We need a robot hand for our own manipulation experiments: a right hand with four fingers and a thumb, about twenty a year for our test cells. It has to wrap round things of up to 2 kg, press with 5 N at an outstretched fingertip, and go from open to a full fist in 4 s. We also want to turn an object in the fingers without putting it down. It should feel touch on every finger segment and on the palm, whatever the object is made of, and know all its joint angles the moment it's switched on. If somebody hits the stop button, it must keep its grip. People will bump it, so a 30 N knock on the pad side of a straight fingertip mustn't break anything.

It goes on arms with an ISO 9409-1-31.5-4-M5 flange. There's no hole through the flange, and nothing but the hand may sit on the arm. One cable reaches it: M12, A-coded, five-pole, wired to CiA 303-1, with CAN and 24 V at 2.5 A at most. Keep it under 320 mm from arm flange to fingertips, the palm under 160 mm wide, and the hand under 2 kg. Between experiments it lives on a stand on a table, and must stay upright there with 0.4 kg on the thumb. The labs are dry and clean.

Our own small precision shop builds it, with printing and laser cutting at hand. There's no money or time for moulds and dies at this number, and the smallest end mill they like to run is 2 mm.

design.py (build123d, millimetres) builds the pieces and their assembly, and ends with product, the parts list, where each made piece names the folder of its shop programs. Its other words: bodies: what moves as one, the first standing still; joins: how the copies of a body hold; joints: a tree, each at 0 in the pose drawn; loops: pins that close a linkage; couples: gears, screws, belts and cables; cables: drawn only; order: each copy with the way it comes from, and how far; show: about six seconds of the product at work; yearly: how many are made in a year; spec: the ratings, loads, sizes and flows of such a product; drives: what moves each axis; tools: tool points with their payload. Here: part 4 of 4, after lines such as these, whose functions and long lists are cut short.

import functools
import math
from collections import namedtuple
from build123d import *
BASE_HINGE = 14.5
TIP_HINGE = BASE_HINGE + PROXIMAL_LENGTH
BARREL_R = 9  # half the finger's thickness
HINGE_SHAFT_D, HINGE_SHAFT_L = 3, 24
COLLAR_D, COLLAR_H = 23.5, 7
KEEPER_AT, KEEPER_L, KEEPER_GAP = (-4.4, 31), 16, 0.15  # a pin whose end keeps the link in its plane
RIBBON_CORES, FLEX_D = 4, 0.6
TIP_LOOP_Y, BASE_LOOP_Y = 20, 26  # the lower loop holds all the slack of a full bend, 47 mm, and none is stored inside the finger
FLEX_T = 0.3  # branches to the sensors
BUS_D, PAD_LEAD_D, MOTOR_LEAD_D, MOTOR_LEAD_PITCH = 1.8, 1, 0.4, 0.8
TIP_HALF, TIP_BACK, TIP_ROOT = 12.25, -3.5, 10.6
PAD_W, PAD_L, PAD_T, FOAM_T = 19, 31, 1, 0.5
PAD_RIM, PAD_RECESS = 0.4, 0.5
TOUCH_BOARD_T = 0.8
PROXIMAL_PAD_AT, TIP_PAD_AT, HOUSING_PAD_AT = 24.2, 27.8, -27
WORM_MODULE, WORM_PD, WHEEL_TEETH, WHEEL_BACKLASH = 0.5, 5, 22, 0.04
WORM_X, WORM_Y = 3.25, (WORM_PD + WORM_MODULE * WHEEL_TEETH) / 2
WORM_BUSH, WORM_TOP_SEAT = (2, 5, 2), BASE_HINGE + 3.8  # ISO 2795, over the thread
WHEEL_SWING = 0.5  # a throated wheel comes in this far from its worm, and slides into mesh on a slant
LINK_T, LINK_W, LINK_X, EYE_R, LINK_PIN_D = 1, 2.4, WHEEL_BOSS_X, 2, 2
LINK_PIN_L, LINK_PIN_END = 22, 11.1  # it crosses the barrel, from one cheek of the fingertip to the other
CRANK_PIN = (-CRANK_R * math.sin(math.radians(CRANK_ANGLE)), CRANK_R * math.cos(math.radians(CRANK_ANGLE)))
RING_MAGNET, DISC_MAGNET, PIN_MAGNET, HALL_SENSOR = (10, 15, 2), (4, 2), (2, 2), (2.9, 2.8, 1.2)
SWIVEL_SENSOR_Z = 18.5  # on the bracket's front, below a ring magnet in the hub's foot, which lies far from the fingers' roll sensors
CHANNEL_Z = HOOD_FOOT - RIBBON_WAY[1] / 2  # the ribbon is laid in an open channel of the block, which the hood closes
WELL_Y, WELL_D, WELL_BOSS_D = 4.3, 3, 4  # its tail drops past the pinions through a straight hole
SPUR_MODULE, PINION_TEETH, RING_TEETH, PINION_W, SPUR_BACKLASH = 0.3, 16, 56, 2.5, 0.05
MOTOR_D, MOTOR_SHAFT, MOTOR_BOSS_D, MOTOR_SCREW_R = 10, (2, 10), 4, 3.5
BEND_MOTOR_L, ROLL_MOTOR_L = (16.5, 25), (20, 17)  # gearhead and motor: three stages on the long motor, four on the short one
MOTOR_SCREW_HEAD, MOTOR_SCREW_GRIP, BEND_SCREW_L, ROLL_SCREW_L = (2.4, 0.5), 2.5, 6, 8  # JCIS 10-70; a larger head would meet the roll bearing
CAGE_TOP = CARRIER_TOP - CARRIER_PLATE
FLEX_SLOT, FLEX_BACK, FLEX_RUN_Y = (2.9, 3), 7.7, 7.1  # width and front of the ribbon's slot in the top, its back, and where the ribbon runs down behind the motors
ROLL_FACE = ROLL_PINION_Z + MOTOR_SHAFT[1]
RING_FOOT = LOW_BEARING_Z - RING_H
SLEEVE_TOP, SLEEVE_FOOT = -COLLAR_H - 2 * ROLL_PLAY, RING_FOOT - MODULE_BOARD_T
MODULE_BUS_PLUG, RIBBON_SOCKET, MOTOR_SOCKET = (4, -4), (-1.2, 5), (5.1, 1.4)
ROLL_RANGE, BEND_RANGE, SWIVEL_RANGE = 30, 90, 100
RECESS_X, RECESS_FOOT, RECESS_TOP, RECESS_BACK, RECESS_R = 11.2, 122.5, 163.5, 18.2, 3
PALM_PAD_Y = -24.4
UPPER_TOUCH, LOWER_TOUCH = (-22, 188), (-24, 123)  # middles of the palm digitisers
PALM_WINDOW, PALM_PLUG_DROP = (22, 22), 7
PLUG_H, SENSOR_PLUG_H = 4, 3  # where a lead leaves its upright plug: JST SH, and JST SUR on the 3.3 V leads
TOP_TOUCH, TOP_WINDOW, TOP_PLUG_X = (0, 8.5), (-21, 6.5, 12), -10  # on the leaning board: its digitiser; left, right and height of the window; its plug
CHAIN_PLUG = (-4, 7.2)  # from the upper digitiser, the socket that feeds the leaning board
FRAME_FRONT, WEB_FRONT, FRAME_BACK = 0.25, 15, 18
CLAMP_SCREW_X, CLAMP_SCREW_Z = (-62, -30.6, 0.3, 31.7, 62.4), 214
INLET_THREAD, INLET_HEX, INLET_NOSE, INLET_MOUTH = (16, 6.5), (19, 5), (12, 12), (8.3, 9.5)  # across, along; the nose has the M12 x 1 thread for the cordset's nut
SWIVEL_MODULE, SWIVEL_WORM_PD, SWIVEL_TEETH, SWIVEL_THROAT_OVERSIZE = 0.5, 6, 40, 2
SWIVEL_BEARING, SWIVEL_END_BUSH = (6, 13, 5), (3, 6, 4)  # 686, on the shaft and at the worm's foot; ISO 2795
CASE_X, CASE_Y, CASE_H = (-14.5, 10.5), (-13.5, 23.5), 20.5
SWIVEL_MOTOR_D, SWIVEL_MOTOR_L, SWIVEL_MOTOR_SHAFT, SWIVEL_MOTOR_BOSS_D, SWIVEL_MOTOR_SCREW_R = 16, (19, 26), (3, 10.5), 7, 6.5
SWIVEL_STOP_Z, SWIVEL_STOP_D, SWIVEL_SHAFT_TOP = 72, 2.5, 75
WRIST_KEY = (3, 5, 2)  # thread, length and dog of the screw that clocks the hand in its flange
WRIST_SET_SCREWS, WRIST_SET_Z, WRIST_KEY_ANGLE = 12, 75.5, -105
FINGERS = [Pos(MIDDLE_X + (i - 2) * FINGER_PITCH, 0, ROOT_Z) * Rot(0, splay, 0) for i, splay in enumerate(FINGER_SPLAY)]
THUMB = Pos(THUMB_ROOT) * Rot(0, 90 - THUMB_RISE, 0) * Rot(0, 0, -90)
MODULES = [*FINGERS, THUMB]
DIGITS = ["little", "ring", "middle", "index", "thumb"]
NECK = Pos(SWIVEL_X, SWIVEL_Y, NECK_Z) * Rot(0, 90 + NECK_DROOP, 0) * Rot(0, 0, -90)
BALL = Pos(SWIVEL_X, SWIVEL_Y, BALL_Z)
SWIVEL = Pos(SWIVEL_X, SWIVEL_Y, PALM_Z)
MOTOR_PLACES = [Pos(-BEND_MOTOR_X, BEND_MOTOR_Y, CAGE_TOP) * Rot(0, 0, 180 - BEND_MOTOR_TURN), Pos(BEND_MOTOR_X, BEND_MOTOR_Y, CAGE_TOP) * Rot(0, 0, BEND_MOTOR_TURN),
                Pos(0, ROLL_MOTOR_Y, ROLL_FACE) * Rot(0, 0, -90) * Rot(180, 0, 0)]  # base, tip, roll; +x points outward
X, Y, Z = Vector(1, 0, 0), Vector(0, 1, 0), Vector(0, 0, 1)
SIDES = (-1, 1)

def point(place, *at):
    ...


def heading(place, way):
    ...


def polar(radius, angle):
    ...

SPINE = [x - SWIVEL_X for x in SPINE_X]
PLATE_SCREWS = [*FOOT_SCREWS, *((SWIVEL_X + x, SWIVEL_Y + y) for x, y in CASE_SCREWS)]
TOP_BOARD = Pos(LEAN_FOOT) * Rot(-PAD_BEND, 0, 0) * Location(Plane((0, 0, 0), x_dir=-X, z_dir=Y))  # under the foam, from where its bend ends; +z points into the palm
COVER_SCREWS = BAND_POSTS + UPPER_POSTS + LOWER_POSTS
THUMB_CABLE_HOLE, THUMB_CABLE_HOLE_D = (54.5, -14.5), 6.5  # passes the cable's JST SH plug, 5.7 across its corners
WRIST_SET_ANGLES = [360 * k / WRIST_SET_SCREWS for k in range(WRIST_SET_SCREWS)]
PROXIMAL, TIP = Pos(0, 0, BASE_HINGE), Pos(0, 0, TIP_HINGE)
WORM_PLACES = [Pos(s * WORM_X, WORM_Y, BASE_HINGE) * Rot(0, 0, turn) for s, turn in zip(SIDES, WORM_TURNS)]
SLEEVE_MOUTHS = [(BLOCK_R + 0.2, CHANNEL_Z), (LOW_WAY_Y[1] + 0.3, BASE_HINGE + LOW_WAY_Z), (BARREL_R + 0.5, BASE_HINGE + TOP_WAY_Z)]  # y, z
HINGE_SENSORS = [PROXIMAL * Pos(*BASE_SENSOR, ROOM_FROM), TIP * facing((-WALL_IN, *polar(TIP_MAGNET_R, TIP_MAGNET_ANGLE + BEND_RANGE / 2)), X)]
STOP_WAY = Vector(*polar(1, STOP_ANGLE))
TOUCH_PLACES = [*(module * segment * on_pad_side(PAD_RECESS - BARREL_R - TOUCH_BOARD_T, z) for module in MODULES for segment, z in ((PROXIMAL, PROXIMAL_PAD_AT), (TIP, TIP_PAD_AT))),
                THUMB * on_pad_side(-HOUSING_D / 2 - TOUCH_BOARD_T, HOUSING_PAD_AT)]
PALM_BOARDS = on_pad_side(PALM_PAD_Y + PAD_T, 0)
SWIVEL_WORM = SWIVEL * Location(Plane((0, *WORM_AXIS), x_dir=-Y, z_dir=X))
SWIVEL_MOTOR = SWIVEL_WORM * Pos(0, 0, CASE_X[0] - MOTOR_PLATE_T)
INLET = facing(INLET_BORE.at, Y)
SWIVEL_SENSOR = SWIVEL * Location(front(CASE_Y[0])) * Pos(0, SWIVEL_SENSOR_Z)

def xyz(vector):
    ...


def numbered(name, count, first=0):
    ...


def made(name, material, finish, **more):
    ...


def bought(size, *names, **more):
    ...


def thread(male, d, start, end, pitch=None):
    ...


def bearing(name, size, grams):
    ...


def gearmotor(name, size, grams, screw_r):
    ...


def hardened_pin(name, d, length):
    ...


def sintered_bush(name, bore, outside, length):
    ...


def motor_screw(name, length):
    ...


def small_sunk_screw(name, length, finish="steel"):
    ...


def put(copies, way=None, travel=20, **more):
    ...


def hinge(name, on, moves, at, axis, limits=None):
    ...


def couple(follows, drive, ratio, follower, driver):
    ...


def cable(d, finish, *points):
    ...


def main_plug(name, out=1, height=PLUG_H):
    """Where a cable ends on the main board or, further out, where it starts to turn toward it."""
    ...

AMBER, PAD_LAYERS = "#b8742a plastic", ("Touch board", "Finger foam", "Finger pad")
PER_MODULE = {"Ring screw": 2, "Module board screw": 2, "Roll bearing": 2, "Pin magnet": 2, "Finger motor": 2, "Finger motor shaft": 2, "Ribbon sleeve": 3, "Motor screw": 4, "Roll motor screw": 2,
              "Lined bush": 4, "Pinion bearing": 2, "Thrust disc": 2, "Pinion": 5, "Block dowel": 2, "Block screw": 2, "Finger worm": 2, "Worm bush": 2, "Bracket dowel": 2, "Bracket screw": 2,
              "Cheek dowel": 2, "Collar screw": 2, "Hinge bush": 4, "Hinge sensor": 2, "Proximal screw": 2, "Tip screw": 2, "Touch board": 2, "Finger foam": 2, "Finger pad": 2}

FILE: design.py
def module_entries(index):
    """Bodies, joints, gears, drives and order of one finger module."""
    digit, place = DIGITS[index], MODULES[index]
    holder = "thumb base" if digit == "thumb" else "palm"
    x, y, z = (heading(place, way) for way in (X, Y, Z))
    at = functools.partial(point, place)

    def every(*names):
        counts = [PER_MODULE.get(name.removesuffix(" inner").removesuffix(" outer"), 1) for name in names]
        return [copy for name, count in zip(names, counts) for copy in numbered(name, count, index * count)]

    one = lambda name, k=0: every(name)[k]
    rings = lambda name, *ks: [one(f"{name} {ring}", k) for k in ks for ring in ("inner", "outer")]
    knuckle, proximal, tip, link, wheel = (f"{digit} {name}" for name in ("knuckle", "proximal segment", "fingertip", "link", "free wheel"))
    roll, base, bend = (f"{digit} {name}" for name in ("roll", "base", "tip"))
    worms, rotors = [f"{base} worm", f"{bend} worm"], [f"{base} motor", f"{bend} motor", f"{roll} motor"]
    motors = [list(pair) for pair in zip(every("Finger motor", "Roll motor"), every("Finger motor shaft", "Roll motor shaft"))]
    out_of_mesh = lambda side: [xyz(heading(place, Vector(side * out, -away, side * out * WORM_MODULE / (WORM_PD - WORM_MODULE)))) for out, away in ((2.1, WHEEL_SWING), (1.5, 0))] + [xyz(20 * side * x)]
    bodies = {
        holder: every("Sleeve", "Ring gear", "Ring screw", "Module board", "Module board screw", "Roll bearing outer"),
        knuckle: [*every("Motor carrier", "Roll bearing inner", "Roll stop screw", "Finger motor", "Roll motor", "Motor screw", "Roll motor screw", "Lined bush", "Thrust plate", "Worm block",
                         "Pinion bearing outer", "Block dowel", "Block screw", "Worm bush", "Thrust disc", "Worm bracket", "Base magnet", "Bracket dowel", "Bracket screw", "Left knuckle", "Right knuckle",
                         "Cheek dowel", "Knuckle dowel", "Collar screw", "Base stop pin"),
                  *every("Hinge bush")[:2], one("Ribbon sleeve"), one("Pin magnet")],
        proximal: [*every("Left proximal shell", "Right proximal shell", "Base shaft", "Fixed worm wheel", "Proximal dowel", "Proximal screw", "Wheel set screw", "Link keeper", "Hinge sensor"),
                   *every("Hinge bush")[2:], *map(one, PAD_LAYERS), *every("Ribbon sleeve")[1:]],
        tip: [*every("Left fingertip", "Right fingertip", "Tip shaft", "Link pin", "Tip screw", "Tip set screw", "Nail plate"), *(one(name, 1) for name in ("Pin magnet", *PAD_LAYERS))],
        link: every("Link"),
        wheel: every("Free worm wheel", "Crank", "Crank pin"),
        **{worms[k]: [one("Finger worm", k), one("Pinion", 3 + k)] for k in range(2)},
        **{rotors[k]: [motors[k][1], one("Pinion", k), *every("Pinion bearing inner")[k:k + 1]] for k in range(3)}}
    # Bearing rings, bought bushes and shut-in dowels have their interference in their own tolerance (k5, r7 and m6 in H7), and are drawn line to line
    pressed = [*((copy, one("Motor carrier")) for copy in every("Roll bearing inner", "Block dowel")), *((copy, one("Sleeve")) for copy in every("Roll bearing outer")),
               *zip(every("Lined bush", "Worm bush"), every("Worm block", "Worm block", "Motor carrier", "Motor carrier", "Worm bracket", "Worm bracket")), *zip(every("Pinion bearing inner"), every("Finger motor shaft")),
               *zip(every("Hinge bush"), every("Left knuckle", "Right knuckle", "Left proximal shell", "Right proximal shell")),
               every("Base shaft", "Right proximal shell"), every("Crank", "Free worm wheel"), every("Crank pin", "Crank"), every("Tip shaft", "Right fingertip"), every("Link pin", "Right fingertip"),
               *((copy, one("Worm block")) for copy in every("Cheek dowel", "Bracket dowel", "Pinion bearing outer")),
               every("Knuckle dowel", "Left knuckle"), every("Base stop pin", "Right knuckle"), every("Proximal dowel", "Left proximal shell")]
    # Pinions, magnets and the keeper take retaining compound. Each board and nail plate is glued to one half only, so that the other half comes off.
    glued = [*zip(every("Pinion"), every("Finger motor shaft", "Roll motor shaft", "Finger worm")), *zip(every("Finger pad", "Finger foam"), every("Finger foam", "Touch board")),
             *zip(every("Touch board"), every("Left proximal shell", "Right fingertip")), every("Nail plate", "Right fingertip"),
             *zip(every("Pin magnet", "Base magnet"), every("Motor carrier", "Left fingertip", "Left knuckle")), *((copy, one("Left proximal shell")) for copy in every("Link keeper", "Hinge sensor"))]
    on = lambda body, x, y, z, way: (body, at(x, y, z), heading(place, Vector(way)))
    ribbon = lambda *points: [cable(FLEX_D, AMBER, *(on(body, x + FLEX_D * (k - (RIBBON_CORES - 1) / 2), y, z, way) for body, x, y, z, way in points)) for k in range(RIBBON_CORES)]
    leads = lambda *points: [cable(MOTOR_LEAD_D, finish, *(on(body, x, y + s * MOTOR_LEAD_PITCH / 2, z, way) for body, x, y, z, way in points)) for s, finish in zip(SIDES, ("red plastic", "black plastic"))]
    to_plug = lambda pair: (holder, MOTOR_SOCKET[0] - 2.5, MOTOR_SOCKET[1] + 2 * pair * MOTOR_LEAD_PITCH, RING_FOOT + 0.9, X)
    pad_y, groove_y, pad_z = PAD_RECESS + FLEX_D / 2 - BARREL_R, TIP_BACK - FLEX_D / 2 - 0.1, BASE_HINGE + PROXIMAL_PAD_AT
    (channel_y, _), (low_y, low_z), (top_y, top_z) = SLEEVE_MOUTHS
    tails, roll_tail, socket_z = CAGE_TOP - sum(BEND_MOTOR_L), ROLL_FACE + sum(ROLL_MOTOR_L), RING_FOOT + 0.5
    base_sensor, tip_sensor = (point(seat, 0, 0, HALL_SENSOR[2]) for seat in HINGE_SENSORS)
    return {
        "bodies": bodies,
        "cables": [
            # Bonded in its groove under the nail plate, and gripped in the upper sleeve; the loop between them is long enough for the whole bend.
            *ribbon((tip, 0, pad_y, TIP_HINGE + 33, -Z), (tip, 0, groove_y, TIP_HINGE + 22, -Z), (tip, 0, groove_y, TIP_HINGE + 15.5, -Z), (tip, 0, 0, TIP_HINGE + 11.5, Y),
                    (tip, 0, 12, TIP_HINGE + 12.5, Y), (proximal, 0, TIP_LOOP_Y, TIP_HINGE + 3, -Z), (proximal, 0, top_y, top_z, -Y), (proximal, 0, -2.5, top_z, -Y),
                    (proximal, 0, -6.3, top_z - 4, -Z), (proximal, 0, pad_y, top_z - 8.5, -Z)),
            # Gripped at both ends of the lower loop, which bends to 3.9 mm at the least and never runs taut. Its last bend lies on the roll axis, and opens while the board is plugged in.
            *ribbon((proximal, 0, pad_y, pad_z - 7, Z), (proximal, 0, -5.7, pad_z - 3, Y), (proximal, 0, -2.5, pad_z - 6, (0, 0.3, -1)), (proximal, 0, -1.2, low_z + 2.7, -Z),
                    (proximal, 0, 1.5, low_z, Y), (proximal, 0, low_y, low_z, Y), (knuckle, 0, BASE_LOOP_Y, BASE_HINGE - 0.5, -Z), (knuckle, 0, channel_y, CHANNEL_Z, -Y),
                    (knuckle, 0, WELL_Y + 2.5, CHANNEL_Z, -Y), (knuckle, 0, WELL_Y - 0.2, CHANNEL_Z - 2.7, -Z), (knuckle, 0, WELL_Y + 0.3, -COLLAR_H, -Z), (knuckle, 0, FLEX_RUN_Y, CAGE_TOP, -Z),
                    (knuckle, 0, FLEX_RUN_Y, tails + 0.8, -Z), (knuckle, 0, FLEX_RUN_Y - 2.7, tails - 1.9, -Y), (knuckle, RIBBON_SOCKET[0], -1.6, (tails - 1.9 + socket_z) / 2, -Z),
                    (holder, RIBBON_SOCKET[0], RIBBON_SOCKET[1] - 1.5, socket_z, Y)),
            # The motors' stranded leads end in one plug. Each pair makes a loose turn in the carrier's foot, for the roll and for plugging in.
            *leads((knuckle, -3.2, 3.4, tails, -Z), (knuckle, 0, 1, tails - 2.9, X), (knuckle, 3, 3.8, tails - 3.6, Y), (knuckle, 0.2, 6.4, tails - 4.4, -X), (knuckle, -1.8, 4.6, tails - 5.2, -Y), to_plug(1)),
            *leads((knuckle, 3.4, 2, tails, -Z), (knuckle, 3.4, 4.2, tails - 2.4, Y), (knuckle, 0, 6.8, tails - 3.2, -X), (knuckle, -3.2, 3.8, tails - 4, -Y), to_plug(0)),
            *leads((knuckle, 0, -3.2, roll_tail - 0.2, Z), (knuckle, 0, -1.7, roll_tail + 1.3, Y), (knuckle, 0, -0.2, roll_tail - 0.2, -Z), (knuckle, 0, -0.2, tails + 1, -Z),
                   (knuckle, 2.4, 2.4, tails - 2.8, Y), (knuckle, 0, 4.8, tails - 3.6, -X), (knuckle, -2.2, 2.4, tails - 4.6, -Y), to_plug(-1)),
            cable(FLEX_T, AMBER, on(proximal, *base_sensor, Z), on(proximal, -1.5, pad_y, pad_z - 6, Z)),
            cable(FLEX_T, AMBER, on(proximal, *tip_sensor, X), on(proximal, -1.5, -2.5, top_z + 1, (0, -1, -1)), on(proximal, -1.5, -6.3, top_z - 4, -Z), on(proximal, -1.5, pad_y, top_z - 7, -Z))],
        "joins": [*([*pair, "press"] for pair in pressed), *([*pair, "glue"] for pair in glued),
                  *([*pair, "clamp"] for pair in zip(every("Ribbon sleeve"), every("Worm block", "Left proximal shell", "Left proximal shell")))],
        "joints": [hinge(roll, holder, knuckle, at(0, 0, CAGE_TOP), z, [-ROLL_RANGE, ROLL_RANGE]),
                   # The link ties the two hinges together, and each one's worm holds it while the other runs; neither has to move first
                   {**hinge(base, knuckle, proximal, at(0, 0, BASE_HINGE), x, [0, BEND_RANGE]), "after": {bend: 0}},
                   {**hinge(bend, proximal, tip, at(0, 0, TIP_HINGE), x, [0, BEND_RANGE]), "after": {base: 0}},
                   hinge(wheel, knuckle, wheel, at(WORM_X, 0, BASE_HINGE), x),
                   hinge(link, tip, link, point(place * TIP, LINK_X, *CRANK_PIN), x),
                   *(hinge(worm, knuckle, worm, (place * seat).position, z) for worm, seat in zip(worms, WORM_PLACES)),
                   *(hinge(rotor, knuckle, rotor, (place * seat).position, z) for rotor, seat in zip(rotors, MOTOR_PLACES))],
        "loops": [{"between": [link, wheel], "at": xyz(point(place * PROXIMAL, LINK_X, *CRANK_PIN)), "axis": xyz(x)}],
        "couples": [couple(worms[0], base, -WHEEL_TEETH, one("Finger worm"), one("Fixed worm wheel")),
                    couple(worms[1], wheel, -WHEEL_TEETH, one("Finger worm", 1), one("Free worm wheel")),
                    *(couple(rotors[k], worms[k], -1, one("Pinion", k), one("Pinion", 3 + k)) for k in range(2)),
                    couple(rotors[2], roll, -RING_TEETH / PINION_TEETH, one("Pinion", 2), one("Ring gear"))],
        # Bend: 0.095 N m and 205 rpm through the spur pair and a 22:1 worm give 56 deg/s. With the friction of both meshes, the pivots, the bushes and the hinge
        #   they give 0.78 N m at a friction of 0.1 and 0.5 N m at 0.17. The tip's motor may take the same current.
        # Roll: 0.15 N m and 40 rpm through 3.5:1 give 0.45 N m behind the bushes, and 68 deg/s; the peak is 1.1 times the motor's rated current.
        # No clutch fits in the knuckle: 40 N on a fingertip bends the wheels' teeth with 630 MPa; case-hardened teeth bear 860 for good.
        "drives": [{"joint": roll, "by": motors[2], "rated": 0.4, "peak": 0.5, "speed": 60},
                   {"joint": base, "by": motors[0], "rated": 0.5, "peak": 0.7, "speed": 55},
                   {"joint": bend, "by": motors[1], "rated": 0.3, "peak": 0.4, "speed": 55, "with": base}],
        "tools": [{"on": one("Finger pad", 1), "at": xyz(point(place * TIP, 0, -BARREL_R, TIP_PAD_AT)), "payload_kg": 0.4}],  # a fifth of the 2 kg grasp
        "order": [
            {"group": f"{digit} bracket", "steps": [put(every("Worm bracket")), put(every("Thrust disc"), -z), put(every("Worm bush"), -z)]},
            # The ribbon's tail is dropped through the block, and its sleeve laid in the channel, before the bracket goes on.
            {"group": f"{digit} worm drive", "steps": [
                put(every("Worm block")), put([*every("Lined bush")[:2], *rings("Pinion bearing", 0)], -z), put(rings("Pinion bearing", 1), -z), put([*every("Bracket dowel"), one("Ribbon sleeve")], z),
                put(every("Finger worm"), z, 30), put(every("Pinion")[3:], -z), put(f"@{digit} bracket", z, 30), put(every("Bracket screw"), -z),
                *(put(copy, s * x) for s, copy in zip(SIDES, every("Cheek dowel")))]},
            {"group": f"{digit} crank", "steps": [put(every("Free worm wheel")), put(every("Crank"), x), put(every("Crank pin"), x)]},
            {"group": f"{digit} left shell", "steps": [
                put(every("Left proximal shell")), put(one("Hinge bush", 2), -x), put(every("Link keeper", "Proximal dowel", "Hinge sensor"), x, 25), put(every("Ribbon sleeve")[1:], x)]},
            {"group": f"{digit} right shell", "steps": [put(every("Right proximal shell")), put(one("Hinge bush", 3), x), put(every("Base shaft"), -x, 30)]},
            {"group": f"{digit} left knuckle", "steps": [put(every("Left knuckle")), put([one("Hinge bush"), one("Knuckle dowel"), one("Base magnet")], x)]},
            {"group": f"{digit} right knuckle", "steps": [put(every("Right knuckle")), put(one("Hinge bush", 1), -x), put(every("Base stop pin"), z)]},
            {"group": f"{digit} right tip", "steps": [put(every("Right fingertip")), put(every("Tip shaft", "Link pin"), -x, 30)]},
            {"group": f"{digit} left tip", "steps": [put(every("Left fingertip")), put(one("Pin magnet", 1), x)]},
            {"group": f"{digit} module", "steps": [
                put(every("Motor carrier")), put(one("Pin magnet"), -z), *(put(motor, heading(place * seat, X)) for motor, seat in zip(motors, MOTOR_PLACES)),
                put(one("Lined bush", 3), -z), put(one("Lined bush", 2), -z), put(rings("Roll bearing", 0), z), put(rings("Roll bearing", 1), -z),
                put(every("Motor screw", "Block dowel"), z), put(every("Roll motor screw"), -z), put(every("Thrust plate"), z),
                put(every("Pinion")[:2], z), put(one("Pinion", 2), -z), put(every("Sleeve"), z, 70), put(every("Roll stop screw"), heading(place, STOP_WAY)),
                put(every("Ring gear"), -z), *(put(copy, s * x) for s, copy in zip(SIDES, every("Ring screw"))),
                put(f"@{digit} worm drive", z), put(every("Block screw"), z, 35), put(every("Module board"), -z), put(every("Module board screw"), -z),
                put(every("Fixed worm wheel"), path=out_of_mesh(-1)), put(f"@{digit} crank", path=out_of_mesh(1)),
                put(every("Link"), x), put(f"@{digit} right shell", x, 30), put(f"@{digit} left shell", -x, 25), put(every("Proximal screw"), -x), put(every("Wheel set screw"), -y),
                put(f"@{digit} left knuckle", -x), put(f"@{digit} right knuckle", x), *(put(copy, s * x) for s, copy in zip(SIDES, every("Collar screw"))),
                put(f"@{digit} right tip", x, 30), put(f"@{digit} left tip", -x), put(every("Tip screw"), -x), put(every("Tip set screw"), -y),
                *(put(every(layer), -y) for layer in PAD_LAYERS), put(every("Nail plate"), y)]}]}


ENTRIES = [module_entries(index) for index in range(len(MODULES))]


def gathered(key):
    return [item for entries in ENTRIES for item in entries[key]]


def grasp(base, tip, rolls=(0, 0, 0, 0), thumb=(0, 0, 0), swivel=0):
    fingers = {f"{digit} {axis}": angle for digit, roll in zip(DIGITS, rolls) for axis, angle in (("roll", roll), ("base", base), ("tip", tip))}
    return {**fingers, **dict(zip(("thumb roll", "thumb base", "thumb tip"), thumb)), "thumb swivel": swivel}


def bus_cable(index):
    """From a module's board to the main board."""
    digit, place = DIGITS[index], MODULES[index]
    start = point(place, MODULE_BUS_PLUG[0], MODULE_BUS_PLUG[1] - 2.5, SLEEVE_FOOT - 1.5)
    if digit != "thumb":
        end = main_plug(digit)
        across = math.copysign(1, end[1].X - start.X)
        turn = Vector((start.X + end[1].X) / 2, -17, (start.Z + end[1].Z) / 2 + 1.5 * index - 2)
        return cable(BUS_D, "black rubber", ("palm", start, -Y), ("palm", turn, (across * abs(end[1].X - start.X), 0, end[1].Z - start.Z)), main_plug(digit, 3.5), end)
    neck = lambda x, y, z, way: ("thumb base", point(NECK, x, y, z), heading(NECK, Vector(way)))
    return cable(BUS_D, "black rubber", ("thumb base", start, heading(THUMB, -Y)), neck(5.6, 5.3, 29.5, -Z), neck(5.6, 5.3, 23.5, -Z), neck(6, -4.5, 15.9, (0, -1, -0.3)), neck(6, -10, 14.2, (0, -1, -0.3)),
                 ("palm", (*THUMB_CABLE_HOLE, RECESS_TOP + 1), Z), ("palm", (55, -18.5, 180), Z), ("palm", (46, -19, 190), -X),  # this bow pays out as the thumb swings
                 ("palm", (35, -19, 178), -Z), ("palm", (5, -18, 166), -X), main_plug(digit, 3), main_plug(digit))


def both_rings(name, number=1):
    return [f"{name} inner-{number}", f"{name} outer-{number}"]


BLASTED, WHITE, BLACK_SCREW, PHOSPHATED = "aluminium", "#ece8e4 paint", "blackened steel", "blackened steel"
HOUSING_PAD, PALM_LAYERS = [f"{layer}-{len(TOUCH_PLACES)}" for layer in PAD_LAYERS], ("touch board", "palm foam", "palm pad")

product = {
    "name": "Five-finger dexterous hand",
    "yearly": 20,
    "pieces": {
        **made("Stand", "resin", WHITE), **made("Arm adapter", "aluminium 6061-T6", "#4a4440 anodised aluminium"), **made("Wrist flange", "aluminium 6061-T6", BLASTED), **made("Wrist neck", "aluminium 6061-T6", BLASTED),
        **made("Base plate", "aluminium 6061-T6", BLASTED), **made("Palm frame", "aluminium 6061-T6", BLASTED), **made("Clamp bar", "aluminium 6061-T6", BLASTED),
        **made("Upper front cover", "PA12", WHITE), **made("Lower front cover", "PA12", WHITE), **made("Back cover", "PA12", WHITE), **made("Recess liner", "PA12", "black paint"),
        # The pads' rubber is a carbon-filled, conductive grade.
        **made("Upper palm pad", "rubber", "black rubber"), **made("Lower palm pad", "rubber", "black rubber"), **made("Finger pad", "rubber", "black rubber"),
        **made("Upper palm foam", "foam", "black rubber"), **made("Lower palm foam", "foam", "black rubber"), **made("Finger foam", "foam", "black rubber"), **made("Stand base", "mild steel S235", "zinc steel"),
        **made("Main board", "FR4", "green plastic"), **made("Module board", "FR4", "green plastic"),
        **made("Upper touch board", "FR4", "white plastic"), **made("Lower touch board", "FR4", "white plastic"), **made("Top touch board", "FR4", "white plastic"),
        **made("Touch board", "FR4", "white plastic"),
        **made("Swivel bracket", "aluminium 6061-T6", BLASTED), **made("Motor plate", "aluminium 6061-T6", BLASTED), **made("Swivel worm", "case-hardening steel 16MnCr5", "steel"),
        # The swivel shaft is turned from bar that is sold quenched and tempered, at 30 to 34 HRC.
        **made("Swivel shaft", "alloy steel 42CrMo4", PHOSPHATED), **made("Swivel worm wheel", "case-hardening steel 16MnCr5", PHOSPHATED), **made("Swivel hub", "aluminium 6061-T6", BLASTED),
        **made("Front swivel shell", "resin", WHITE), **made("Back swivel shell", "resin", WHITE),
        **made("Front thumb housing", "aluminium 6061-T6", BLASTED), **made("Back thumb housing", "aluminium 6061-T6", BLASTED),
        **made("Sleeve", "aluminium 7075-T6", BLASTED), **made("Motor carrier", "aluminium 7075-T6", BLASTED), **made("Ring gear", "case-hardening steel 16MnCr5", PHOSPHATED),
        **made("Pinion", "case-hardening steel 16MnCr5", "steel"), **made("Finger worm", "case-hardening steel 16MnCr5", "steel"), **made("Worm block", "aluminium 7075-T6", BLASTED), **made("Worm bracket", "aluminium 7075-T6", BLASTED),
        **made("Left knuckle", "aluminium 7075-T6", BLASTED), **made("Right knuckle", "aluminium 7075-T6", BLASTED), **made("Hinge bush", "phosphor bronze", "bronze"),
        **made("Fixed worm wheel", "case-hardening steel 16MnCr5", PHOSPHATED), **made("Free worm wheel", "case-hardening steel 16MnCr5", PHOSPHATED), **made("Crank", "alloy steel 42CrMo4", "steel"),
        **made("Crank pin", "alloy steel 42CrMo4", "steel"), **made("Link", "stainless steel 304", "stainless steel"), **made("Thrust plate", "spring steel", "steel"), **made("Thrust disc", "spring steel", "steel"),
        **made("Left proximal shell", "aluminium 7075-T6", BLASTED), **made("Right proximal shell", "aluminium 7075-T6", BLASTED),
        **made("Left fingertip", "aluminium 7075-T6", BLASTED), **made("Right fingertip", "aluminium 7075-T6", BLASTED), **made("Nail plate", "ABS", "black plastic"),
        # The bending motor gives 2.05 mN m into a gearhead of 73%, the roll motor 0.9 mN m into one of 65%. They need no encoders, as each joint has its Hall sensor.
        **gearmotor("Finger motor", "coreless planetary gear motor 10 mm, 64:1, 9 V, 0.46 A, 205 rpm, 0.095 N m", 18, MOTOR_SCREW_R),
        **gearmotor("Roll motor", "coreless planetary gear motor 10 mm, 256:1, 9 V, 0.2 A, 40 rpm, 0.15 N m", 14, MOTOR_SCREW_R),
        **gearmotor("Swivel motor", "planetary gear motor 16 mm, 35:1, 9 V, 0.7 A, 370 rpm, 0.1 N m, with encoder", 42, SWIVEL_MOTOR_SCREW_R),
        **bearing("Roll bearing", "ball bearing 6703ZZ 17 x 23 x 4", 4), **bought("BEARING 686", "Swivel bearing inner", "Swivel bearing outer", "Worm foot bearing inner", "Worm foot bearing outer"),
        **bearing("Pinion bearing", "ball bearing 682 2 x 5 x 1.5", 0.15),
        **bought("wrapped composite bush 2 x 3.5 x 3", "Lined bush", material="steel, lined with bronze and PTFE", finish="steel", grams=0.15),
        **sintered_bush("Worm bush", *WORM_BUSH), **sintered_bush("Worm end bush", *SWIVEL_END_BUSH),
        **bought("silicone tube 3 x 1.5, 3 long, slit", "Ribbon sleeve", material="silicone", finish="black rubber", grams=0.02),
        **hardened_pin("Base shaft", HINGE_SHAFT_D, HINGE_SHAFT_L), **hardened_pin("Tip shaft", HINGE_SHAFT_D, HINGE_SHAFT_L),
        **hardened_pin("Link pin", LINK_PIN_D, LINK_PIN_L), **hardened_pin("Link keeper", 2, KEEPER_L), **hardened_pin("Swivel stop pin", SWIVEL_STOP_D, 12),
        **bought("neodymium ring magnet 15 x 10 x 2, magnetised across", "Swivel magnet", material="NdFeB", finish="nickel", grams=1.5),
        **bought("neodymium magnet 4 x 2", "Base magnet", material="NdFeB", finish="nickel", grams=0.19),
        **bought("neodymium magnet 2 x 2", "Pin magnet", material="NdFeB", finish="nickel", grams=0.05),
        **bought("3D Hall sensor TMAG5273, 3.3 V, 3 mA, I2C", "Hinge sensor", "Swivel sensor", material="epoxy", finish="black plastic", grams=0.02),
        **bought("circular connector M12 A, male, 5 pins, panel, front mount, with leads, 60 V, 4 A", "Inlet plug", material="brass, nickel plated", finish="nickel", grams=15,
                 threads=[thread(True, INLET_THREAD[0], (0, 0, 0), (0, 0, -INLET_THREAD[1]))]),
        **bought("INSERT M5x7", "Stand insert"), **bought("INSERT M2.5x4", "Cover insert"), **bought("ISO7089 M2.5", "Wheel washer"),
        # Every screw that goes into metal, but for the cover and stand screws, is set with medium thread lock.
        **bought("ISO10642 M5x12", "Adapter screw"), **bought("ISO10642 M2x8", "Liner screw", finish=BLACK_SCREW),
        **small_sunk_screw("Housing screw", 2, BLACK_SCREW), **small_sunk_screw("Ring screw", 3), **small_sunk_screw("Swivel motor screw", 5),
        **bought("ISO4762 M3x8", "Flange screw"), **bought("ISO4762 M3x10", "Wrist screw", "Base screw"), **bought("ISO4762 M3x12", "Hub screw"), **bought("ISO4762 M3x25", "Spine screw"),
        **bought("ISO4762 M2.5x6", "Wheel screw"), **bought("ISO4762 M2.5x10", "Cover screw"), **bought("ISO4762 M2.5x20", "Clamp screw"),
        **bought("ISO4762 M2.5x25", "Rib cover screw"), **bought("ISO4762 M2.5x40", "Long cover screw"),
        **bought("ISO4762 M2x6", "Main board screw", "Ear screw"), **bought("ISO4762 M2x8", "Motor plate screw"), **bought("ISO4762 M2x10", "Proximal screw"), **bought("ISO4762 M2x16", "Neck screw", finish=BLACK_SCREW),
        **bought("ISO4762 M1.6x2.5", "Collar screw", "Roll stop screw"), **bought("ISO4762 M1.6x3", "Module board screw"), **bought("ISO4762 M1.6x5", "Sleeve screw"),
        **motor_screw("Motor screw", BEND_SCREW_L), **motor_screw("Roll motor screw", ROLL_SCREW_L),
        **bought("ISO4762 M1.6x10", "Bracket screw", "Tip screw"), **bought("ISO4762 M1.6x12", "Block screw", "Shell screw", finish=BLACK_SCREW),
        **bought("ISO4026 M2.5x3", "Wrist set screw", finish=BLACK_SCREW), **bought("ISO4026 M2x2.5", "Worm set screw"), **bought("ISO4026 M2x6", "Wheel set screw", finish=BLACK_SCREW),
        **bought("ISO4026 M1.6x6", "Tip set screw", finish=BLACK_SCREW),
        **bought("set screw with dog point M3 x 5, ISO 4028", "Wrist key screw", material="steel", finish=BLACK_SCREW, grams=0.2, threads=[thread(True, WRIST_KEY[0], (0, 0, 0), (0, 0, WRIST_KEY[2] - WRIST_KEY[1]))]),
        **bought("ISO2338 5x10", "Adapter dowel"), **bought("ISO2338 3x8", "Flange dowel"), **bought("ISO2338 2x5", "Bracket dowel", "Base stop pin"),
        **bought("ISO2338 2x6", "Block dowel"), **bought("ISO2338 2x8", "Knuckle dowel", "Cheek dowel", "Proximal dowel")},
    "bodies": {
        "palm": ["Stand-1", "Base plate-1", "Palm frame-1"],
        "swivel worm": ["Swivel worm-1", "Swivel motor shaft-1", "Worm set screw-1", "Worm foot bearing inner-1"],
        "thumb base": ["Swivel hub-1", "Swivel shaft-1", "Swivel worm wheel-1", "Wheel washer-1", "Wheel screw-1", "Swivel stop pin-1", "Swivel magnet-1", "Hub screw-1", *numbered("Swivel bearing inner", 2),
                       "Front swivel shell-1", "Back swivel shell-1", *numbered("Shell screw", 4), *numbered("Ear screw", 2), "Front thumb housing-1", "Back thumb housing-1",
                       *numbered("Neck screw", 2), *numbered("Housing screw", 2), *HOUSING_PAD, *ENTRIES[-1]["bodies"]["thumb base"]],
        **{name: copies for entries in ENTRIES for name, copies in entries["bodies"].items() if name not in ("palm", "thumb base")}},

    "joins": [
        # The stand's inserts are set in epoxy, as its resin doesn't melt. Dowels and inner rings are light push fits, drawn line to line
        *([copy, "Stand-1", "glue"] for copy in ["Stand base-1", *numbered("Stand insert", 4)]), *([copy, "Arm adapter-1", "press"] for copy in ("Adapter dowel-1", "Flange dowel-1")),
        *([copy, f"{'Upper' if k < 3 else 'Lower'} front cover-1", "press"] for k, copy in enumerate(numbered("Cover insert", len(COVER_SCREWS)))),
        *([f"{level} {layer}-1", f"{level} {under}-1", "glue"] for level in ("Upper", "Lower") for under, layer in zip(("front cover", *PALM_LAYERS), PALM_LAYERS)),
        ["Top touch board-1", "Upper front cover-1", "glue"], ["Upper palm foam-1", "Top touch board-1", "glue"],
        *([layer, under, "glue"] for under, layer in zip(("Back thumb housing-1", *HOUSING_PAD), HOUSING_PAD)),
        *([copy, "Swivel bracket-1", "glue"] for copy in ("Worm foot bearing outer-1", "Swivel sensor-1", *numbered("Swivel bearing outer", 2))),
        ["Worm end bush-1", "Swivel bracket-1", "press"], ["Worm foot bearing inner-1", "Swivel worm-1", "press"],
        *([copy, "Swivel shaft-1", "press"] for copy in numbered("Swivel bearing inner", 2)), ["Swivel stop pin-1", "Swivel shaft-1", "glue"], ["Swivel magnet-1", "Swivel hub-1", "glue"],
        *([copy, "Clamp bar-1", "clamp"] for copy in numbered("Sleeve", len(FINGERS))),
        *gathered("joins")],
    "joints": [hinge("thumb swivel", "palm", "thumb base", BALL.position, -Z, [0, SWIVEL_RANGE]), hinge("swivel worm", "palm", "swivel worm", SWIVEL_WORM.position, X), *gathered("joints")],
    "loops": gathered("loops"),
    "couples": [couple("swivel worm", "thumb swivel", -SWIVEL_TEETH, "Swivel worm-1", "Swivel worm wheel-1"), *gathered("couples")],
    # Swivel: 0.1 N m and 370 rpm through a 40:1 worm give 55 deg/s, and 1.4 N m at a friction of 0.1, 1.05 N m at 0.17; the peak is 1.3 times the motor's rated current.
    "drives": [{"joint": "thumb swivel", "by": ["Swivel motor-1", "Swivel motor shaft-1"], "rated": 1, "peak": 1.8, "speed": 55}, *gathered("drives")],
    "tools": gathered("tools"),
    # Supply: 24 V, 2.1 A and CAN from the M12 plug on the back of the hand, by four cores to the main board (3 A fuse, polarity switch, TVS); a stop button outside cuts the 24 V.
    # Motor rail: 9 V, 5 A from the main board's converter. Each module draws up to 1 A through a 1 A resettable fuse and its 1 A plug (both bends at 0.46 A while the roll waits), and the swivel 0.9 A;
    #   the controllers hold the sum to 5 A.
    # Logic rails: 3.3 V, 0.15 A from a step-down converter (TPS62172, 0.5 A) on the main board and on each module board.
    # Each module: a four-core bus cable (9 V, ground, CAN) from the main board. Three DRV8837 bridges with shunts reach the base, tip and roll motors by one six-way plug (JST SUR, 0.5 A).
    #   The amber ribbon (3.3 V, ground, I2C) has a four-way socket of its own, and loops behind both hinges to the two pads and the two hinge sensors.
    #   The roll sensor is on the board; the three sensors are the TMAG5273's types A, B and C, which differ in their addresses.
    # Swivel motor and its encoder: DRV8837 and timer input of the main board, by a six-core lead. Palm pads and swivel sensor: I2C of the main board; the leaning board hangs on the upper one.
    # Housing pad: I2C of the thumb's board.
    # Plugs: the 9 V bus leads have JST SH (1 mm pitch) at both ends, and the 3.3 V leads JST SUR (0.8 mm); like plugs have like pins, so no lead fits a socket that would harm it.
    # No brakes: the worms lock the bends and the swivel; the rolls are held by their motors, and without power only by the friction of their four-stage gearheads.
    "cables": [
        *gathered("cables"), *(bus_cable(index) for index in range(len(MODULES))),
        *(cable(1.3, "black rubber", ("palm", point(INLET, 0, 0, -INLET_THREAD[1]) + 1.6 * core * X, -Y), ("palm", point(INLET, 0, 0, -FRAME_BACK) + 2 * core * X, -Y),
                ("palm", main_plug("supply", 1.6)[1] + 2.5 * core * X, Y)) for core in (-1.5, -0.5, 0.5, 1.5)),
        cable(FLEX_T, AMBER, ("palm", point(SWIVEL_SENSOR, 0, 0, HALL_SENSOR[2]), -X), ("palm", point(SWIVEL, SPINE[0], CASE_Y[0], SWIVEL_SENSOR_Z), -X), ("palm", (-28, -11, 134), (-1, 0.3, 0.7)),
              main_plug("swivel sensor", 2.2), main_plug("swivel sensor", height=SENSOR_PLUG_H)),
        cable(1.5, "black rubber", ("palm", point(SWIVEL_MOTOR, SWIVEL_MOTOR_D / 2 - 0.2, 0, 2 - sum(SWIVEL_MOTOR_L)), -Y), ("palm", (-12, -9, 122), Z), main_plug("swivel", 2.2), main_plug("swivel")),
        *(cable(PAD_LEAD_D, AMBER, ("palm", (x, PALM_PAD_Y + PAD_T + TOUCH_BOARD_T + SENSOR_PLUG_H, z - PALM_PLUG_DROP), Y), ("palm", (x - 3, -13, z - PALM_PLUG_DROP - 1), (-1, 1.5, -0.4)),
                main_plug(name, 2.5), main_plug(name, height=SENSOR_PLUG_H))
          for name, (x, z) in (("upper pad", UPPER_TOUCH), ("lower pad", LOWER_TOUCH))),
        cable(PAD_LEAD_D, AMBER, ("palm", point(PALM_BOARDS, -UPPER_TOUCH[0] - CHAIN_PLUG[0] - 3, UPPER_TOUCH[1] + CHAIN_PLUG[1], 2.3), X), ("palm", (TOP_PLUG_X - 8, -19.6, 201), Z),
              ("palm", (TOP_PLUG_X - 8, -18.6, 219), Z), ("palm", point(TOP_BOARD, 3 - TOP_PLUG_X, TOP_TOUCH[1], 2.3), X)),
        cable(PAD_LEAD_D, AMBER, *(("thumb base", point(THUMB, *at), heading(THUMB, Vector(way))) for at, way in (
            ((4.3, -13, HOUSING_PAD_AT + 2), -Z), ((5.3, -12, HOUSING_PAD_AT - 3), (1, 0.5, -4)), ((6.2, -11.75, HOUSING_PAD_AT - 8), -Z), ((6.2, -11.75, SLEEVE_FOOT + 0.6), -Z), ((3, -9.3, SLEEVE_FOOT - 2.7), (-1, 0.5, 0)),
            ((-4, -8, SLEEVE_FOOT - 0.6), (-1, 0, 0.3)))))],
    "order": [
        *gathered("order"),
        {"group": "worm with bearing", "steps": [put("Swivel worm-1"), put(both_rings("Worm foot bearing"), -X)]},
        {"group": "swivel motor", "steps": [
            put(["Swivel motor-1", "Swivel motor shaft-1"]), put("Motor plate-1", X), put(numbered("Swivel motor screw", 2), X), put("@worm with bearing", X), put("Worm set screw-1", -Y)]},
        {"group": "hub", "steps": [put("Swivel hub-1"), put("Swivel magnet-1", -Z), put("Back swivel shell-1", Y), put([*numbered("Shell screw", 2, 2), "Ear screw-2"], Y)]},
        {"group": "swivel drive", "steps": [
            put("Swivel bracket-1"), put("Worm end bush-1", -X, 30), put("@swivel motor", -X, 60), put(numbered("Motor plate screw", 2), -X), put(both_rings("Swivel bearing"), Z, 70),
            put("Swivel worm wheel-1", path=[[0.21, -WHEEL_SWING, -2.3], [0.15, 0, -1.7], [0, 0, -16]]), put("Recess liner-1", X, 60), put(numbered("Liner screw", 2), X, 60),
            put("@hub", X, 60), put("Swivel shaft-1", Z, 75), put(both_rings("Swivel bearing", 2), Z), put("Swivel stop pin-1", X), put("Hub screw-1", -Y, 30),
            put("Wheel washer-1", -Z), put("Wheel screw-1", -Z), put("Swivel sensor-1", -Y)]},
        {"group": "thumb", "steps": [
            put("Back thumb housing-1"), put("@thumb module", -Y), put("Front thumb housing-1", -Y), put("Housing screw-1", Y), put("Housing screw-2", -Y),
            *(put(layer, heading(THUMB, -Y)) for layer in HOUSING_PAD)]},
        *({"group": f"{level} cover".lower(), "steps": [put(f"{level} front cover-1"), put(inserts, Y), *more, *(put(f"{level} {layer}-1", -Y) for layer in PALM_LAYERS)]}
          for level, inserts, more in (("Upper", numbered("Cover insert", 3), [put("Top touch board-1", heading(TOP_BOARD, -Z))]), ("Lower", numbered("Cover insert", 2, 3), []))),
        {"group": "hand", "steps": [
            put("Base plate-1"), put("Palm frame-1", Z), put("@swivel drive", -Y, 60), put(numbered("Base screw", len(PLATE_SCREWS)), -Z), put("Wrist neck-1", -Z), put(numbered("Wrist screw", 4), -Z, 30),
            put("Inlet plug-1", Y), put(numbered("Spine screw", 2), Y, 30), put("Main board-1", -Y), put(numbered("Main board screw", 4), -Y),
            *(put(f"@{digit} module", -Y, 40) for digit in DIGITS[:4]), put(numbered("Sleeve screw", 4), Y), put("Clamp bar-1", -Y), put(numbered("Clamp screw", len(CLAMP_SCREW_X)), -Y, 25),
            put("Front swivel shell-1", -Y, 30), put([*numbered("Shell screw", 2), "Ear screw-1"], -Y),
            put("@thumb", heading(NECK, Z), 30), put(numbered("Neck screw", 2), -Y),
            put("@upper cover", -Y, 50), put("@lower cover", -Y, 50), put("Back cover-1", Y, 50), put([*numbered("Long cover screw", 2), "Rib cover screw-1", *numbered("Cover screw", 2)], Y, 45)]},
        put("Stand base-1"), put("Stand-1", Z, 30), put(numbered("Stand insert", 4), Z), put("Arm adapter-1", Z), put(["Adapter dowel-1", "Flange dowel-1"], Z), put(numbered("Adapter screw", 4), Z),
        put("Wrist flange-1", Z), put(numbered("Flange screw", 4), Z), put("@hand", Z, 30), put("Wrist key screw-1", Vector(*polar(1, WRIST_KEY_ANGLE))),
        *(put(copy, Vector(*polar(1, angle))) for copy, angle in zip(numbered("Wrist set screw", WRIST_SET_SCREWS), WRIST_SET_ANGLES))],
    "show": [{"move": grasp(25, 20, (-20, -10, 10, 20), (0, 10, 10), 60), "seconds": 1.2},
             {"move": grasp(50, 40, (0, 0, 0, 0), (-20, 15, 20), 95), "seconds": 1},
             {"move": grasp(75, 65, (0, 0, 0, 0), (20, 45, 50), 10), "seconds": 1.6},
             {"move": grasp(0, 0), "seconds": 2.6}],
    "spec": {"grams": 2470, "volts": 24, "watts": 50, "mates": [["Arm adapter-1", "PCD 31.5"]]},  # mass estimated: 1.3 kg for the hand, and 1.17 kg for the stand as drawn, with its steel foot
}
